Subject: DC link capacitor for our drive and UPS cabinets

Hello,

We build motor drives, welders and UPS cabinets. We need a screw terminal aluminium electrolytic capacitor to smooth the DC link, 100,000 a year.

It works at 400 V DC with short surges to 440 V. We need at least 3000 µF at 120 Hz, and it carries 10 A rms of ripple at that frequency. The cabinet is closed and runs from −40 to 105 °C. Testing is to IEC 60384-4.

It stands upright on a flat earthed chassis, in our standard earthed ring clamp, which takes a body of 75.9 to 77.4 mm across. Over the terminal screws it may be no taller than 170 mm. It may weigh up to 1 kg. Cabinets travel by lorry fully assembled, so nothing inside may work loose.

Both terminals are on top, level, with 10-32 UNF threads 31.7 mm apart (+0.2/−0.4). They take ring lugs or bus bars with a 5.3 mm hole, up to 2 mm thick, and our fitters tighten to 2.5 N·m. Bars may run straight out over the edge of the body. Please supply the screws. The fitter must see at once which terminal is plus.

Keep 5.5 mm of clearance and 6.3 mm of creepage between the terminals, from the terminals and their bars to any metal of the body, and from that metal to the chassis.

A worn or wrongly connected unit makes gas. It must let that gas out before the pressure inside reaches 10 bar, and must not burst or throw parts. It is scrap afterwards.

The maker is a capacitor winding firm with its own press and moulding shop. It can't etch or form foil, so foil has to arrive ready treated. Filling and closing each unit must suit a line, not bench work.

Regards,
Purchasing, power conversion

# The design

**What the capacitor has to survive**

Three loads set the sizes: 10 A of ripple, 2.5 N·m on each terminal, and the gas pressure just before release. I aim for release at 5 to 9 bar, so the body must hold 9 bar. Normal service is about 1.5 bar.

**1. The roll: short and fat**

One turn is anode foil 0.11 mm, cathode foil 0.03 mm and two papers of 0.12 mm, together 0.38 mm. Sixty-one turns on a 14 mm core give a roll 60.4 mm across. The foil length is π × 37.2 mm × 61 = 7.1 m. At 112 mm wide and 0.45 µF/cm², less about 2% for the cathode in series, that makes about 3500 µF.

A 50 mm roll would leave more room for gas. It holds only 4.8 m of foil, so 3000 µF needs foil 143 mm wide, and the capacitor grows to about 190 mm. That breaks the height limit.

The anode foil arrives formed at 560 V, 27% above the surge. The paper is 118 mm wide and overhangs the anode by 3 mm at each end.

**2. A can with a floor thicker than its wall**

The clamp fixes the outside: 76.2 mm of can plus 0.35 mm of film each side is 76.9 mm. At 9 bar the 1 mm wall sees 0.9 × 37.1 / 1 = 33 MPa, which is little for aluminium 3003-H14.

The flat floor is the harder part. At 3 mm thick it sees between 103 MPa (edge clamped, 0.75 × p × r²/t²) and 172 MPa (edge free to tilt, 1.25 × p × r²/t²). Yield is about 145 MPa. A 2 mm floor would see 2.25 times as much and yield in either case.

A cup drawn from sheet has no solid pin, and its floor is about as thin as its wall unless the wall is ironed. I therefore extrude the can cold from a slug, which gives both thicknesses and a central floor pin in one piece. Steel of the same thickness would add about 250 g and pass 1 kg.

**3. Closing a can that is already wet**

A welded aluminium lid would need an insulated lead-through at each terminal, and welding heat beside the electrolyte. A moulded phenolic (bakelite) cover insulates by itself.

- Its 45° lower chamfer lies on a bead rolled into the wall.
- The rim is curled over it. The curl's edge sinks 0.8 mm into a 3 mm EPDM gasket, a squeeze of 27%.
- The curl then stops on the cover's outer flange, so pressure can't drive the edge deeper. At 9 bar the cover lifts with 0.9 × π × 33.6² = 3.2 kN. On a flat ring 0.6 mm wide that is 24 MPa.

The cover is 10 mm thick, which leaves 6.4 mm under the gasket groove. An 8 mm cover would leave 4.4 mm, and I estimate 43 MPa there at 9 bar, against about 50 MPa of hot strength. Bakelite breaks without warning, so that margin is too small. The thicker cover sees 43 × (4.4 / 6.4)² = 20 MPa, at the cost of 2 mm more can and post.

**4. Holding the roll without potting**

Filling the gap round the roll with compound takes about 170 cm³. At a density near 1 that brings 865 g to over 1 kg, and it uses up the gas space. I hold the roll by its ends:

- The floor pin (10.1 mm) and a tapered peg on the cover (10.2 mm at the mouth) are tight in the 10 mm bore of a kraft paper core.
- Two crossed ribs under the cover sink 1.5 mm into the 3 mm paper margin. They press the roll onto the floor and key it against turning.

The cathode foil stands out at the bottom and is crushed on the floor, which gives the heat a metal path.

**5. Getting 10 A out**

Each pole has two aluminium strips of 10 × 0.25 mm, so 10 A / 5 mm² = 2 A/mm². One strip would double that and lengthen the current's way along the foil. They sit at about a quarter and three quarters of the foil's length.

The strips fold into a zigzag in the 13.2 mm above the roll. That stores enough length to rivet them while the cover stands on edge. The two sets stay 14 mm apart, with peg and ribs between them. The plus pair is oxidised, dull and 4 mm longer past the rivet, so it can't easily be mistaken.

**6. Terminals that don't leak or turn**

A post bolted through the cover needs its own seal. I mould the cover round the posts instead. Resin grips two grooves in each shank, and the tapped hole is blind.

An 11 mm hexagon foot, 4.8 mm of it in the resin, takes the torque. The peak pressure is 2500 / (6 × 4.8 × 3.18² / 3) = 26 MPa. The shank's thinnest ring, 8 mm outside and 4.83 mm inside, sees 29 MPa in shear.

The same torque clamps with about 2.6 kN (torque / 0.2 d). The post keeps the shank's 9.5 mm right up to its contact face, so this force lies on 43 mm²: 2600 / 43 = 60 MPa. An 8 mm top would offer 23 mm² and see 110 MPa, about the yield of 1050-H14. The face could then bed in, and the joint would lose clamp and run hot. The clamp also squeezes the shank's thinnest ring with at most 2600 / 32 = 81 MPa, which with the shear makes √(81² + 3 × 29²) = 95 MPa.

The posts stand on 5 mm bosses. A bar running out over the edge then passes 7 mm above the can's rim; without bosses it would pass at 2 mm. A raised plus stands beside the anode's post.

**7. Where the gas leaves**

A weakened floor would open against the chassis, and a weak spot in the wall could lie under the clamp. The vent therefore goes in the cover: a silicone plug with a diaphragm 3 mm across and 0.8 mm thick. Its flange lies on the inside, so pressure seats it. Once burst, the squeezed neck leaves about 5 mm² open.

**8. Insulating the can**

The can sits at cathode potential, through the electrolyte and the cathode foil crushed on its floor. A shrunk PET sleeve covers the wall and folds over both ends. PVC film would soften at 105 °C. Under the floor a PET disc of 71 mm covers the sleeve's 58.5 mm opening, which leaves about 7 mm of surface path from can to chassis.

**Making the pieces at 100,000 a year**

- **Can:** cold-extruded over-long, trimmed and deburred so that the rim can't cut the gasket. The bead is rolled before filling, the curl after.
- **Cover:** moulded round both posts, with 1° of draft (0.5° on the peg, none in the vent's 3 mm neck) and no undercuts.
- **Posts:** aluminium 1050-H14, cold-headed with foot and tail, then faced, grooved, drilled and tapped.
- **Strips:** 1050-H14, sheared flat. They are punched and folded after winding.
- **Tab washers:** 1050-H14, blanked in a compound die.
- **Gasket and vent plug:** compression-moulded, with flash kept off the gasket's sealing faces.
- **Core, roll and tape:** wound from chloride-free paper, ready-treated foil and polypropylene film.
- **Sleeve and base disc:** cut from extruded shrink tube, and die-cut from film.
- **Bought:** slotted 10-32 × 3/8 in screws and No. 10 internal-tooth lock washers.

**Putting it together**

1. Cold-weld the strips to the foils while winding on the core. Tape the roll and soak it under vacuum.
2. Press the vent plug into the moulded cover from inside and lay in the gasket.
3. Stand the cover on edge above the roll. Punch each pair of strips together, put it on its post's tail, add the washer and rivet.
4. Turn the cover flat, folding the strips, and press its peg into the core.
5. Press the whole onto the floor pin until the cover lies on the bead. Curl the rim.
6. Add the base disc and shrink on the sleeve.
7. Age hot under voltage, test, discharge and fit washers and screws.

**Check against the brief**

| Target | Verdict |
|---|---|
| 3000 µF or more | met by calculation, about 3500 µF; the spread between units is to be tested |
| 400 V, surge 440 V | foil formed at 560 V; leakage to be tested |
| 10 A ripple | 2 A/mm² in the strips; at an estimated 30 mΩ the loss is 10² × 0.03 = 3 W; heating to be tested |
| −40 to 105 °C, IEC 60384-4 | to be tested |
| Clamp 75.9 to 77.4 mm | met, 76.9 mm |
| Height 170 mm | met, 158.7 mm over the screw heads with a 2 mm bar clamped |
| Mass 1 kg | met, about 865 g |
| Nothing works loose | no end or side play by design; transport test to come |
| Thread and 31.7 mm spacing | met as drawn, with both contact faces level at 152.85 mm; mould shrinkage to be measured |
| 2.5 N·m | the resin round the foot sees 26 MPa, against about 50 hot; the shank sees up to 95 MPa and the contact face 60 MPa, against a yield of about 105; a 2 mm bar leaves 9.5 − 0.6 − 2 = 6.9 mm of screw in the post; shank, thread and contact face to be tested |
| Plus terminal visible | raised plus, 7 mm across, beside the post; it has the cover's colour, so legibility in a cabinet is to be tested, and the mark printed white if it doesn't stand out |
| 5.5 mm clearance | met: 22 mm between posts, 7 mm from bar to can, about 7 mm from can to chassis round the disc's edge |
| 6.3 mm creepage | met at the top: over 30 mm between posts, about 18 mm post to can; not yet shown from can to chassis: 6.25 + 0.5 + 0.35 = 7.1 mm as drawn, but a fold more than 0.8 mm narrower would miss, so the width of the shrunk fold is to be measured and the sleeve cut longer if need be |
| Gas out below 10 bar | 5 to 9 bar estimated; burst test needed |
| No bursting or thrown parts | wall holds 9 bar; the hot cover sees 20 MPa there, against a strength of about 50; the floor may yield and must be thicker (see below); floor, curl and cover to be tested |
| Filling and closing on a line | soaking, pressing and curling suit it; riveting and folding the strips to be tested |

Weak spots, all still open:

- **Floor.** It bows, and may yield locally, as the vent opens: up to 172 MPa against 145. It must grow to 3.5 mm, which gives 172 × (3 / 3.5)² = 126 MPa, before the burst test.
- **Metal purity.** 99.99% aluminium would leak less than 1050 on the plus side. The leakage test decides whether 1050 stays.
- **Bare terminals.** The unit belongs in a closed cabinet. It keeps 280 J after switch-off, which can kill, so a fixed resistor in the cabinet must drain it before the door is opened, and the fitter must measure that it has before touching a terminal. The buyer has yet to be asked whether the cabinet has such a resistor.

design.py (build123d, millimetres) builds the pieces and their assembly, and ends with product, the parts list, where each made piece names the folder of its shop programs. Its other words: bodies: what moves as one, the first standing still; joins: how the copies of a body hold; joints: a tree, each at 0 in the pose drawn; holds_by: the pair that keeps a setting, or hand, or load; flexible: thin and springy; stops: copies that meet at the end of a range; order: each copy with the way it comes from, and how far; show: about six seconds of the product at work; set: formed after fitting; comes_out: pulls right out; part_of: the larger machine; in_place: wound, tied or threaded where it sits; yearly: how many are made in a year; spec: the ratings, loads, sizes and flows of such a product; tools: tool points with their payload; fills: oil, gas, sand, potting or vacuum in a vessel, not drawn.

FILE: design.py
"""Screw-terminal aluminium electrolytic capacitor, 3500 uF, 400 V, 105 C."""
from math import radians, tan

from build123d import *


# Can, from its underside
CAN_D, CAN_H = 76.2, 145
CAN_T, FLOOR_T = 1, 3  # the thick floor stays flat under the roll, and holds until the vent opens
FLOOR_CORNER, FLOOR_FILLET = 3, 5
PIN_D, PIN_H = 10.1, 14  # tight in the core
PIN_ROOT, PIN_CORNER = 0.8, 4
BEAD_DEPTH, BEAD_LAND, BEAD_RUN_OUT, BEAD_CORNER = 1.8, 2, 6.5, 1.8  # ledge for the cover
CURL_W, CURL_DROP, CURL_R = 5, 2.2, 1.9  # holds to over 12 bar, so the vent opens first
RIM_EDGE = 0.15  # the trimmed rim is deburred, so that it can't cut the gasket

# Sleeve and base disc
SLEEVE_T, SLEEVE_OPENING = 0.35, 58.5
HEEL, HEEL_R = 2.2, 1  # the film runs straight from the disc's edge to the wall
GROOVE_TOP, GROOVE_W, GROOVE_DEPTH, GROOVE_R = 9, 9.5, 1, 5  # where it sinks into the bead
DISC_D, DISC_T = 71, 0.5

# Cover, from its top face
DRAFT = 1
COVER_SUNK = 0.8  # below the can's rim
COVER_T, COVER_PLAY, COVER_CHAMFER = 10, 0.2, 2.2  # thick enough under the gasket's groove for hot resin at 9 bar
CROWN_D = 63  # the gasket lies in a groove round it
FLANGE_T, FLANGE_EDGE = 1.4, 0.8  # the groove's outer wall; the curl stops on it and takes the pressure there
PITCH = 31.7  # standard for the 76.9 can
BOSS_D, BOSS_H, BOSS_EDGE = 11, 5, 0.3
PAD_D, PAD_H = 16.5, 0.1
PLUS_X, PLUS_L, PLUS_W, PLUS_H = 12, 7, 0.6, 0.4
VENT_X, VENT_D, VENT_EDGE, PLUG_SUNK = -19.5, 4.9, 0.4, 2.9
VENT_NECK_D, VENT_NECK_L, VENT_SEAT_D, VENT_SEAT_DEPTH = 4, 3, 9, 1.5
RIB_T, RIB_REACH, RIB_ANGLE = 3, 28, 30  # hold the roll down and stand between the two sets of tabs
RIB_BITE = 1.5  # into the paper margin, more than the lengths of roll and can scatter
PEG_D, PEG_DRAFT, PEG_ENTRY, PEG_TIP = 10.2, 0.5, 12, 4  # from the core's mouth; tight in it like the pin

# Gasket and vent plug, drawn free
GASKET_W, GASKET_T, GASKET_CORNER = 3.4, 3, 1  # the groove's root, where pressure bends the cover, has the same radius
GASKET_BITE = 0.8  # how far the curl has sunk into it when it meets the cover's flange
PLUG_D, PLUG_LEAD = 4.6, 0.5  # the head stands free in the hole's mouth, so that nothing squeezes the diaphragm
PLUG_NECK_D, PLUG_FLANGE_D = 4.3, 8.5
DIAPHRAGM_D, DIAPHRAGM_T = 3, 0.8  # bursts at 5 to 9 bar in silicone of 45 to 55 Shore A

# Post, from its contact face
POST_H, POST_EDGE = 2.8, 0.2  # the part that lies on top of the boss
SHANK_D, SHANK_ROOT_D = 9.5, 8  # full width up to the contact face, so that the screw's clamp doesn't crush it
SHANK_GROOVES = [(POST_H, 6), (9.6, 1)]  # depth of the upper edge and width; resin seals in them
FOOT_AF, FOOT_TOP = 11, 13  # hexagon against the screw's torque, and the tabs' seat
SEAT_PROUD = 1.5  # below the cover
TAIL_D, RIVET_D, RIVET_H = 3, 4.5, 1  # the head is smaller than the contact face that backs the riveting
THREAD_D, THREAD_PITCH, THREAD_DEPTH = 4.83, 0.794, 11.5  # 10-32 UNF; 9.5 of it is full thread
TAP_DRILL, DRILL_DEPTH, DRILL_POINT, MOUTH_D = 4.05, 12.7, 140, 5.2  # blind, so that it can't leak

# Screw 10-32 x 3/8 (ASME B18.6.3) with its internal-tooth washer (ASME B18.21.1)
HEAD_D, HEAD_H, HEAD_RIM, SLOT_W, SLOT_DEPTH = 9, 3.2, 0.8, 1.4, 1.7
SCREW_L = 9.5
LOCK_D, LOCK_T = 9.3, 0.6  # its teeth lie flat
LOCK_BORE, LOCK_ROOT, LOCK_TEETH, LOCK_GAP = 5, 7.2, 8, 1
SLOT_ANGLES = (55, 95)

# Core: a kraft paper tube that keeps the foils off the floor pin; it swells in the electrolyte and so stays tight
EYE_D, CORE_T, EYE_LEAD = 10, 2, 1

# Roll: a turn is anode foil, paper, cathode foil, paper
ROLL_H, FOIL_W = 118, 112
TURNS, ANODE_T, CATHODE_T, PAPER_T = 61, 0.11, 0.03, 0.12  # 7.1 m of foil give 3500 uF
FORMING_VOLTS, UF_PER_CM2 = 560, 0.45  # of the etched anode foil, whose oxide is the dielectric
TAPE_W, TAPE_T = 100, 0.15

# Tabs, from the roll's top face; two a pole, at a quarter and three quarters of the foil's length
TAB_W, TAB_T, TAB_DEPTH, TAB_BEND = 10, 0.25, 108, 0.5
INNER_TAB_R, OUTER_TAB_R = 16, 26
FOLD_IN, FOLD_OUT, FOLD_Z, FOLD_STEP = 7, 28, 1.5, 2.5
ANODE_END, CATHODE_END = 9, 5  # past the rivet; the long, dull pair goes to the plus post
TAB_HOLE, WASHER_D, WASHER_T = 3.2, 8, 0.8

# Sizes that follow
CAN_R = CAN_D / 2
CAN_Z = SLEEVE_T + DISC_T
RIM_Z = CAN_Z + CAN_H
COVER_Z = RIM_Z - COVER_SUNK
COVER_R = CAN_R - CAN_T - COVER_PLAY
GASKET_Z = RIM_Z - CURL_DROP + GASKET_BITE - GASKET_T
VENT_LEDGE = COVER_T - VENT_SEAT_DEPTH - VENT_NECK_L
POST_RISE = BOSS_H + POST_H
POST_Z = COVER_Z + POST_RISE
POST_L = POST_RISE + COVER_T + SEAT_PROUD
RIVET_GRIP = 2 * TAB_T + WASHER_T
TAIL_L = RIVET_GRIP + RIVET_H * (RIVET_D / TAIL_D) ** 2
POINT_H = TAP_DRILL / 2 / tan(radians(DRILL_POINT / 2))
CORE_D = EYE_D + 2 * CORE_T
ROLL_D = CORE_D + 2 * TURNS * (ANODE_T + CATHODE_T + 2 * PAPER_T)
ROLL_Z = CAN_Z + FLOOR_T
ROLL_TOP = ROLL_Z + ROLL_H
HEADROOM = COVER_Z - COVER_T - ROLL_TOP
PLUS, MINUS = POLES = [Rot(0, 0, 0), Rot(0, 0, 180)]
POST_PLACES = [pole * Pos(0, PITCH / 2) for pole in POLES]
ON_BASE = (Align.CENTER, Align.CENTER, Align.MIN)
HANGING = (Align.CENTER, Align.CENTER, Align.MAX)


def wall_section(corners, thickness, side=Side.LEFT):
    """A wall of even thickness beside a line through (u, v, corner radius) points."""
    with BuildSketch() as section:
        with BuildLine():
            FilletPolyline([c[:2] for c in corners], radius=[c[2] for c in corners[1:-1]])
            offset(amount=thickness, side=side)
        make_face()
    return section.sketch


def make_ring(bore, wall, height):
    with BuildPart() as ring:
        with BuildSketch():
            Circle(bore / 2 + wall)
            Circle(bore / 2, mode=Mode.SUBTRACT)
        extrude(amount=height)
    return ring.part


def cup_line(height, wall=CAN_T):
    """The can's section before it is closed, from the axis round to the pin's tip."""
    bore, pin_top = CAN_R - CAN_T, FLOOR_T + PIN_H
    outside = bore + wall
    with BuildLine() as line:
        FilletPolyline((0, 0), (outside, 0), (outside, height), radius=FLOOR_CORNER + wall - CAN_T)
        Line((outside, height), (bore, height))
        FilletPolyline((bore, height), (bore, FLOOR_T), (PIN_D / 2, FLOOR_T), (PIN_D / 2, pin_top), (0, pin_top),
                       radius=[FLOOR_FILLET, PIN_ROOT, PIN_CORNER])
    return line.wire()


def make_cup(height, wall=CAN_T):
    with BuildPart() as cup:
        with BuildSketch(Plane.XZ):
            with BuildLine():
                add(cup_line(height, wall))
                Line((0, FLOOR_T + PIN_H), (0, 0))
            make_face()
        revolve(axis=Axis.Z)
    return cup.part


def make_can():
    """As closed: the cover is held between the bead's 45 degree flank and the curl, whose edge bites the gasket."""
    chamfer_top = CAN_H - COVER_SUNK - COVER_T + COVER_CHAMFER
    bead_top = chamfer_top + COVER_PLAY - CAN_T * tan(radians(45 / 2))
    land_top = bead_top - BEAD_DEPTH
    with BuildPart() as can:
        add(make_cup(CAN_H / 2))
        with BuildSketch(Plane.XZ):
            add(wall_section([
                (CAN_R, CAN_H / 2, 0),
                (CAN_R, land_top - BEAD_LAND - BEAD_RUN_OUT, BEAD_CORNER),
                (CAN_R - BEAD_DEPTH, land_top - BEAD_LAND, BEAD_CORNER),
                (CAN_R - BEAD_DEPTH, land_top, BEAD_CORNER),
                (CAN_R, bead_top, BEAD_CORNER),
                (CAN_R, CAN_H, CURL_R),
                (CAN_R - CURL_W, CAN_H, CURL_R),
                (CAN_R - CURL_W, CAN_H - CURL_DROP, 0),
            ], CAN_T))
        revolve(axis=Axis.Z)
        chamfer(can.faces().filter_by(Plane.XY).filter_by_position(Axis.Z, chamfer_top, CAN_H - CURL_R).edges(), RIM_EDGE)
    return can.part


def make_sleeve():
    """As shrunk: folded over the base disc and the curl, and drawn part way into the bead."""
    groove_top = RIM_Z - GROOVE_TOP
    with BuildPart() as sleeve:
        with BuildSketch(Plane.XZ):
            add(wall_section([
                (SLEEVE_OPENING / 2, SLEEVE_T, 0),
                (CAN_R - HEEL, SLEEVE_T, HEEL_R),
                (CAN_R, SLEEVE_T + HEEL, HEEL_R),
                (CAN_R, groove_top - GROOVE_W, GROOVE_R),
                (CAN_R - GROOVE_DEPTH, groove_top - GROOVE_W / 3, GROOVE_R),
                (CAN_R, groove_top, GROOVE_R),
                (CAN_R, RIM_Z, CURL_R),
                (SLEEVE_OPENING / 2, RIM_Z, 0),
            ], SLEEVE_T, Side.RIGHT))
        revolve(axis=Axis.Z)
    return sleeve.part


def make_base_disc():
    with BuildPart() as disc:
        Cylinder(DISC_D / 2, DISC_T, align=ON_BASE)
    return disc.part


def make_post_blank():
    """Before riveting: the tail is longer by the metal of its head."""
    with BuildPart() as post:
        Cylinder(SHANK_D / 2, POST_L, align=HANGING)
        chamfer(post.edges().sort_by(Axis.Z)[-1], POST_EDGE)
        for top, width in SHANK_GROOVES:
            with Locations((0, 0, -top - width)):
                add(make_ring(SHANK_ROOT_D, SHANK_D - SHANK_ROOT_D, width), mode=Mode.SUBTRACT)
        with BuildSketch(Plane.XY.offset(-FOOT_TOP)):
            RegularPolygon(FOOT_AF / 2, 6, major_radius=False)
        extrude(amount=FOOT_TOP - POST_L)
        with Locations((0, 0, -POST_L)):
            Cylinder(TAIL_D / 2, TAIL_L, align=HANGING)
        with BuildSketch(Plane.XZ):
            Polygon((0, 0), (0, -DRILL_DEPTH - POINT_H), (TAP_DRILL / 2, -DRILL_DEPTH), (TAP_DRILL / 2, -THREAD_DEPTH),
                    (THREAD_D / 2, -THREAD_DEPTH), (THREAD_D / 2, (THREAD_D - MOUTH_D) / 2), (MOUTH_D / 2, 0), align=None)
        revolve(axis=Axis.Z, mode=Mode.SUBTRACT)
    return post.part


def make_post():
    """As riveted over two tabs and their washer."""
    under_washer = Plane.XY.offset(-POST_L - RIVET_GRIP)
    with BuildPart() as post:
        add(make_post_blank())
        split(bisect_by=under_washer)
        with Locations(under_washer):
            Cylinder(RIVET_D / 2, RIVET_H, align=HANGING)
    return post.part


def make_ribs():
    """Two crossed ribs that hang from the cover's underside."""
    with BuildPart() as ribs:
        for angle in (RIB_ANGLE, -RIB_ANGLE):
            with BuildSketch():
                SlotOverall(2 * RIB_REACH, RIB_T, rotation=angle)
            extrude(amount=-HEADROOM - RIB_BITE, taper=DRAFT)
    return ribs.part


def make_cover_body():
    """A disc with a groove for the gasket between its crown and a thin outer flange."""
    slope = tan(radians(DRAFT))
    seat = GASKET_Z - COVER_Z
    chamfer_z = COVER_CHAMFER - COVER_T
    flange_z = COVER_SUNK - CAN_T
    flange_r = COVER_R - slope * (flange_z - chamfer_z)
    underside = Plane.XY.offset(-COVER_T)
    with BuildPart() as cover:
        with BuildSketch(Plane.XZ) as section:
            Polygon((0, 0), (0, -COVER_T), (COVER_R - COVER_CHAMFER, -COVER_T), (COVER_R, chamfer_z), (flange_r, flange_z),
                    (flange_r - FLANGE_T, flange_z), (flange_r - FLANGE_T - slope * (flange_z - seat), seat),
                    (CROWN_D / 2, seat), (CROWN_D / 2 + slope * seat, 0), align=None)
            fillet(section.vertices().sort_by_distance((flange_r, flange_z))[0], FLANGE_EDGE)
            fillet(section.vertices().sort_by_distance((CROWN_D / 2, seat))[0], GASKET_CORNER)
        revolve(axis=Axis.Z)

        # Bosses lengthen the creepage path; each stands on a faint pad
        with Locations(POST_PLACES):
            Cylinder(PAD_D / 2, PAD_H, align=ON_BASE)
            Cone(BOSS_D / 2, BOSS_D / 2 - slope * BOSS_H, BOSS_H, align=ON_BASE)
        fillet(cover.edges().group_by(Axis.Z)[-1], BOSS_EDGE)

        # Polarity mark beside the anode's post
        with BuildSketch():
            with Locations((PLUS_X, PITCH / 2)):
                Rectangle(PLUS_L, PLUS_W)
                Rectangle(PLUS_W, PLUS_L)
        extrude(amount=PLUS_H)

        # Peg and ribs
        rib_h, peg_slope = HEADROOM + RIB_BITE, tan(radians(PEG_DRAFT))
        with Locations(underside):
            Cone(PEG_D / 2 - peg_slope * PEG_ENTRY, PEG_D / 2 + peg_slope * rib_h, rib_h + PEG_ENTRY, align=HANGING)
        fillet(cover.edges().sort_by(Axis.Z)[0], PEG_TIP)
        with Locations(underside):
            add(make_ribs())

        # Vent hole: a mouth for the plug's head, a neck, and a seat for its flange
        with Locations((VENT_X, 0, 0)):
            Cone(VENT_D / 2 - slope * VENT_LEDGE, VENT_D / 2, VENT_LEDGE, align=HANGING, mode=Mode.SUBTRACT)
            chamfer(cover.edges(Select.LAST).sort_by(Axis.Z)[-1], VENT_EDGE)
            Cylinder(VENT_NECK_D / 2, COVER_T, align=HANGING, mode=Mode.SUBTRACT)
        with Locations((VENT_X, 0, -COVER_T)):
            Cone(VENT_SEAT_D / 2 + slope * VENT_SEAT_DEPTH, VENT_SEAT_D / 2, VENT_SEAT_DEPTH, align=ON_BASE, mode=Mode.SUBTRACT)
    return cover.part


def make_inserts(places=POST_PLACES):
    """Both posts as they stand in the cover, with their tapped holes shut."""
    with BuildPart() as inserts:
        with Locations([place * Pos(0, 0, POST_RISE) for place in places]):
            add(make_post_blank())
            Cylinder(MOUTH_D / 2, POST_L, align=HANGING)
    return inserts.part


def make_cover():
    with BuildPart() as cover:
        add(make_cover_body())
        add(make_inserts(), mode=Mode.SUBTRACT)
    return cover.part


def make_gasket():
    with BuildPart() as gasket:
        with BuildSketch(Plane.XZ):
            with Locations(((CROWN_D + GASKET_W) / 2, GASKET_T / 2)):
                RectangleRounded(GASKET_W, GASKET_T, GASKET_CORNER)
        revolve(axis=Axis.Z)
    return gasket.part


def make_vent_plug():
    """A cup, open to the inside. Its head snaps over the hole's neck; pressure holds its flange on the cover."""
    stem = COVER_T - VENT_SEAT_DEPTH - PLUG_SUNK
    with BuildPart() as plug:
        with Locations((0, 0, stem)):
            Cylinder(PLUG_D / 2, stem - VENT_NECK_L, align=HANGING)
        chamfer(plug.edges().sort_by(Axis.Z)[-1], PLUG_LEAD)
        Cylinder(PLUG_NECK_D / 2, VENT_NECK_L, align=ON_BASE)
        Cylinder(PLUG_FLANGE_D / 2, VENT_SEAT_DEPTH, align=HANGING)
        with Locations((0, 0, stem - DIAPHRAGM_T)):
            Cylinder(DIAPHRAGM_D / 2, COVER_T, align=HANGING, mode=Mode.SUBTRACT)
    return plug.part


def make_core():
    """It stands between the floor and the cover's ribs."""
    with BuildPart() as core:
        add(make_ring(EYE_D, CORE_T, ROLL_H - RIB_BITE))
        chamfer(core.edges().filter_by(GeomType.CIRCLE).sort_by(SortBy.RADIUS)[:2], EYE_LEAD)
    return core.part


def make_roll():
    """Both foils and their soaked paper, drawn as the room that they fill. The anode takes the tabs at +y and has a
    paper margin at both ends; the cathode stands out at the lower end, is crushed on the floor and leads the heat into it."""
    with BuildPart() as roll:  # the spiral layers, and the paper patch over each tab, are one solid
        add(make_ring(CORE_D, (ROLL_D - CORE_D) / 2, ROLL_H))
        with Locations([pole * Pos(0, r + TAB_T / 2, ROLL_H) for pole in POLES for r in (INNER_TAB_R, OUTER_TAB_R)]):
            Box(TAB_W, TAB_T, TAB_DEPTH, align=HANGING, mode=Mode.SUBTRACT)  # a tab curves with its turn; flat here
        with Locations((0, 0, ROLL_H + HEADROOM)):  # wound flat; the ribs press these dents as the can is closed
            add(make_ribs(), mode=Mode.SUBTRACT)
    return roll.part


def make_tape():
    return make_ring(ROLL_D, TAPE_T, TAPE_W)


def make_tab(radius, layer, end):
    """Wound in straight; punched, riveted and folded afterwards. Layer 0 lies on the post. The zigzag holds over 65 of
    free length, so that the cover can stand on edge above the roll with both tails facing the riveter."""
    inset = layer * TAB_T
    y_in, y_out, seat = FOLD_IN + inset, FOLD_OUT + inset, HEADROOM - SEAT_PROUD - inset
    low, middle, high = FOLD_Z + inset, FOLD_Z + FOLD_STEP - inset, FOLD_Z + 2 * FOLD_STEP + inset
    left, right = TAB_BEND + inset, TAB_BEND + 2 * TAB_T - inset  # radii at which the two layers nest
    with BuildPart() as tab:
        with BuildSketch(Plane.YZ):
            add(wall_section([
                (radius, -TAB_DEPTH, 0), (radius, low, left),
                (y_in, low, right), (y_in, middle, right),
                (y_out, middle, left), (y_out, high, left),
                (y_in, high, right), (y_in, seat, right),
                (PITCH / 2 + end, seat, 0),
            ], TAB_T, Side.RIGHT))
        extrude(amount=TAB_W / 2, both=True)
        with Locations((0, PITCH / 2, seat)):
            Cylinder(TAB_HOLE / 2, TAB_T, align=HANGING, mode=Mode.SUBTRACT)
    return tab.part


def make_inner_anode_tab():
    return make_tab(INNER_TAB_R, 0, ANODE_END)


def make_outer_anode_tab():
    return make_tab(OUTER_TAB_R, 1, ANODE_END)


def make_inner_cathode_tab():
    return make_tab(INNER_TAB_R, 0, CATHODE_END)


def make_outer_cathode_tab():
    return make_tab(OUTER_TAB_R, 1, CATHODE_END)


def make_tab_washer():
    return make_ring(TAB_HOLE, (WASHER_D - TAB_HOLE) / 2, WASHER_T)


def make_screw():
    with BuildPart() as screw:
        Cylinder(HEAD_D / 2, HEAD_RIM, align=ON_BASE)
        crown = HEAD_H - HEAD_RIM
        with BuildSketch(Plane.XZ):
            with Locations((0, HEAD_RIM)):
                Ellipse(HEAD_D / 2, crown)
                Rectangle(HEAD_D, crown, align=(Align.MIN, Align.MIN), mode=Mode.INTERSECT)
        revolve(axis=Axis.Z)
        with Locations((0, 0, HEAD_H)):
            Box(2 * HEAD_D, SLOT_W, SLOT_DEPTH, align=HANGING, mode=Mode.SUBTRACT)
        Cylinder(THREAD_D / 2, SCREW_L, align=HANGING)
        chamfer(screw.edges().sort_by(Axis.Z)[0], THREAD_PITCH / 2)
    return screw.part


def make_lock_washer():
    with BuildPart() as washer:
        add(make_ring(LOCK_BORE, (LOCK_D - LOCK_BORE) / 2, LOCK_T))
        with PolarLocations(0, LOCK_TEETH):
            Box(LOCK_ROOT / 2, LOCK_GAP, LOCK_T, align=(Align.MIN, Align.CENTER, Align.MIN), mode=Mode.SUBTRACT)
    return washer.part


if __name__ == "__main__":
    post, tab_washer, screw, lock_washer = make_post(), make_tab_washer(), make_screw(), make_lock_washer()
    assembly = Compound(children=[
        Pos(0, 0, CAN_Z) * make_can(),  # Can-1
        Pos(0, 0, 0) * make_sleeve(),  # Sleeve-1
        Pos(0, 0, SLEEVE_T) * make_base_disc(),  # Base disc-1
        Pos(0, 0, ROLL_Z) * make_core(),  # Core-1
        Pos(0, 0, ROLL_Z) * make_roll(),  # Roll-1
        Pos(0, 0, ROLL_Z + (ROLL_H - TAPE_W) / 2) * make_tape(),  # Tape-1
        PLUS * Pos(0, 0, ROLL_TOP) * make_inner_anode_tab(),  # Inner anode tab-1
        PLUS * Pos(0, 0, ROLL_TOP) * make_outer_anode_tab(),  # Outer anode tab-1
        MINUS * Pos(0, 0, ROLL_TOP) * make_inner_cathode_tab(),  # Inner cathode tab-1
        MINUS * Pos(0, 0, ROLL_TOP) * make_outer_cathode_tab(),  # Outer cathode tab-1
        Pos(0, 0, COVER_Z) * make_cover(),  # Cover-1
        Pos(0, 0, GASKET_Z) * make_gasket(),  # Gasket-1
        Pos(VENT_X, 0, COVER_Z - COVER_T + VENT_SEAT_DEPTH) * make_vent_plug(),  # Vent plug-1
        *[place * Pos(0, 0, POST_Z) * post for place in POST_PLACES],  # Post
        *[place * Pos(0, 0, POST_Z - POST_L - RIVET_GRIP) * tab_washer for place in POST_PLACES],  # Tab washer
        *[place * Pos(0, 0, POST_Z) * lock_washer for place in POST_PLACES],  # Lock washer
        *[place * Pos(0, 0, POST_Z + LOCK_T) * Rot(0, 0, a) * screw for place, a in zip(POST_PLACES, SLOT_ANGLES)],  # Screw
    ])

UP, DOWN = [0, 0, 1], [0, 0, -1]
TERMINALS = [(1, "plus screw", 1), (2, "minus screw", -1)]  # copy number, name, side in y
TABS = ["Inner anode tab", "Outer anode tab", "Inner cathode tab", "Outer cathode tab"]
PURE_ALUMINIUM = "aluminium 1050-H14"
SCREW_OUT = round(360 * (SCREW_L - LOCK_T) / THREAD_PITCH)


def thread(male, length):
    return [{"male": male, "d": THREAD_D, "pitch": THREAD_PITCH, "from": [0, 0, 0], "to": [0, 0, -length]}]


product = {
    "name": "Screw-terminal aluminium electrolytic capacitor, 3500 uF 400 V",
    "yearly": 100000,
    "part_of": "power converter",
    "pieces": {
        "Can": {"folder": "can", "material": "aluminium 3003-H14", "finish": "aluminium", "set": True},
        "Sleeve": {"folder": "sleeve", "material": "PET", "finish": "#3f94f5 plastic", "set": True},
        "Base disc": {"folder": "base_disc", "material": "PET", "finish": "#808080 plastic"},
        "Core": {"folder": "core", "material": "insulation winding", "finish": "#9a7446 plastic"},
        # Etched and formed anode foil, etched cathode foil and soaked paper
        "Roll": {"folder": "roll", "material": "aluminium winding", "finish": "#b89a66 plastic"},
        "Tape": {"folder": "tape", "material": "insulation winding", "finish": "#e6dfc8 plastic"},  # adhesive PP film
        **{tab: {"folder": tab.lower().replace(" ", "_"), "material": PURE_ALUMINIUM, "finish": "aluminium",
                 "flexible": True, "set": True} for tab in TABS},
        "Cover": {"folder": "cover", "material": "bakelite", "finish": "#3a2218 plastic"},
        "Gasket": {"folder": "gasket", "material": "rubber EPDM", "finish": "black rubber"},
        "Vent plug": {"folder": "vent_plug", "material": "silicone", "finish": "#e8ebe0 plastic"},
        "Post": {"folder": "post", "material": PURE_ALUMINIUM, "finish": "aluminium", "set": True,
                 "threads": thread(False, THREAD_DEPTH)},
        "Tab washer": {"folder": "tab_washer", "material": PURE_ALUMINIUM, "finish": "aluminium"},
        "Lock washer": {"bought": "internal-tooth lock washer No. 10", "material": "spring steel", "finish": "zinc steel", "grams": 0.2},
        "Screw": {"bought": "slotted round-head screw 10-32 UNF x 3/8", "material": "steel", "finish": "zinc steel", "grams": 2.3,
                  "threads": thread(True, SCREW_L)},
    },
    "bodies": {"capacitor": ["Can-1"], **{name: [f"Screw-{n}", f"Lock washer-{n}"] for n, name, _ in TERMINALS}},
    "joins": [
        ["Can-1", "Cover-1", "crimp"],
        ["Sleeve-1", "Can-1", "crimp"],  # heat-shrunk all round, into the bead and over both ends
        ["Vent plug-1", "Cover-1", "snap"],
        ["Core-1", "Can-1", "press"],
        ["Core-1", "Cover-1", "press"],
        ["Roll-1", "Core-1", "glue"],  # the paper's start is stuck on, and the roll is wound tight over it
        ["Tape-1", "Roll-1", "glue"],
        *[[f"Post-{n}", "Cover-1", "overmould"] for n in (1, 2)],
        *[[f"Post-{n}", f"Tab washer-{n}", "stake"] for n in (1, 2)],
        *[[f"{tab}-1", "Roll-1", "weld"] for tab in TABS],  # cold-welded to its own foil only, just ahead of the spindle
    ],
    "joints": [
        {"name": name, "type": "screw", "on": "capacitor", "moves": name, "at": [0, side * PITCH / 2, POST_Z], "axis": UP,
         "pitch": THREAD_PITCH, "range": [0, SCREW_OUT], "comes_out": True, "holds_by": [f"Lock washer-{n}", f"Post-{n}"]}
        for n, name, side in TERMINALS
    ],
    "stops": [{"joint": name, "at": 0, "between": [f"Lock washer-{n}", f"Post-{n}"]} for n, name, _ in TERMINALS],
    "order": [
        {"group": "element", "steps": [
            {"put": ["Roll-1"]},
            *[{"put": [f"{tab}-1"], "in_place": "wound"} for tab in TABS],  # placed by the turn, so that each pair lines up
            {"put": ["Core-1"], "from": DOWN, "travel": 125},  # the tabbed foils are wound onto it
            {"put": ["Tape-1"], "in_place": "wound"},
            {"group": "deck", "steps": [
                {"put": ["Post-1", "Post-2"]},
                {"put": ["Cover-1"], "from": UP, "travel": 40},  # moulded round the posts
                {"put": ["Vent plug-1"], "from": DOWN, "travel": 30},
                {"put": ["Gasket-1"], "from": UP, "travel": 20},
            ]},
            # The tabs are riveted with the cover on edge, and take their folds as it is turned flat and lowered
            {"put": ["@deck"], "from": UP, "travel": 30},
            *[{"put": [f"Tab washer-{n}"], "path": [[0, 0, -3.2], [0, side * 30, 0]]} for n, _, side in TERMINALS],
        ]},
        {"put": ["Can-1"]},  # already beaded
        {"put": ["@element"], "from": UP, "travel": 160},  # pressed home until the cover lies on the bead; then the curl is rolled
        {"put": ["Base disc-1"], "from": DOWN, "travel": 20},
        {"put": ["Sleeve-1"], "from": UP, "travel": 180},  # then aged hot under voltage, which oxidises cut edges and the plus rivet
        {"put": ["Lock washer-1", "Lock washer-2"], "from": UP, "travel": 15},
        {"put": ["Screw-1", "Screw-2"], "from": UP, "travel": 20},
    ],
    "show": [
        {"move": {"plus screw": 2160}, "seconds": 1.5},
        {"move": {"minus screw": 2160}, "seconds": 1.5},
        {"move": {"plus screw": 0}, "seconds": 1.5},
        {"move": {"minus screw": 0}, "seconds": 1.5},
    ],
    "fills": [{"in": "Can-1", "of": "glycol electrolyte", "litres": 0.01}],  # free liquid only; the roll holds the rest
    "spec": {
        "volts": 400, "amps": 10, "hz": 120, "ka": 10, "watts_lost": 3, "ip": 0, "grams": 865,
        "size": [76.9, 76.9, None], "celsius": [-40, 105],
        # 9 bar is the most that the vent lets build up; in service it is about 1.5
        "loads": [{"in": "Can-1", "bar": 9}, *[{"joint": name, "newton_metres": 2.5} for _, name, _ in TERMINALS]],
        "mates": [["Post-1", "10-32 UNF"], ["Post-2", "10-32 UNF"], ["Sleeve-1", "capacitor can 76.9"]],
        "swap": {"pull": UP, "grip": "Sleeve-1", "release": "screws", "live": False, "tools": True},
    },
}
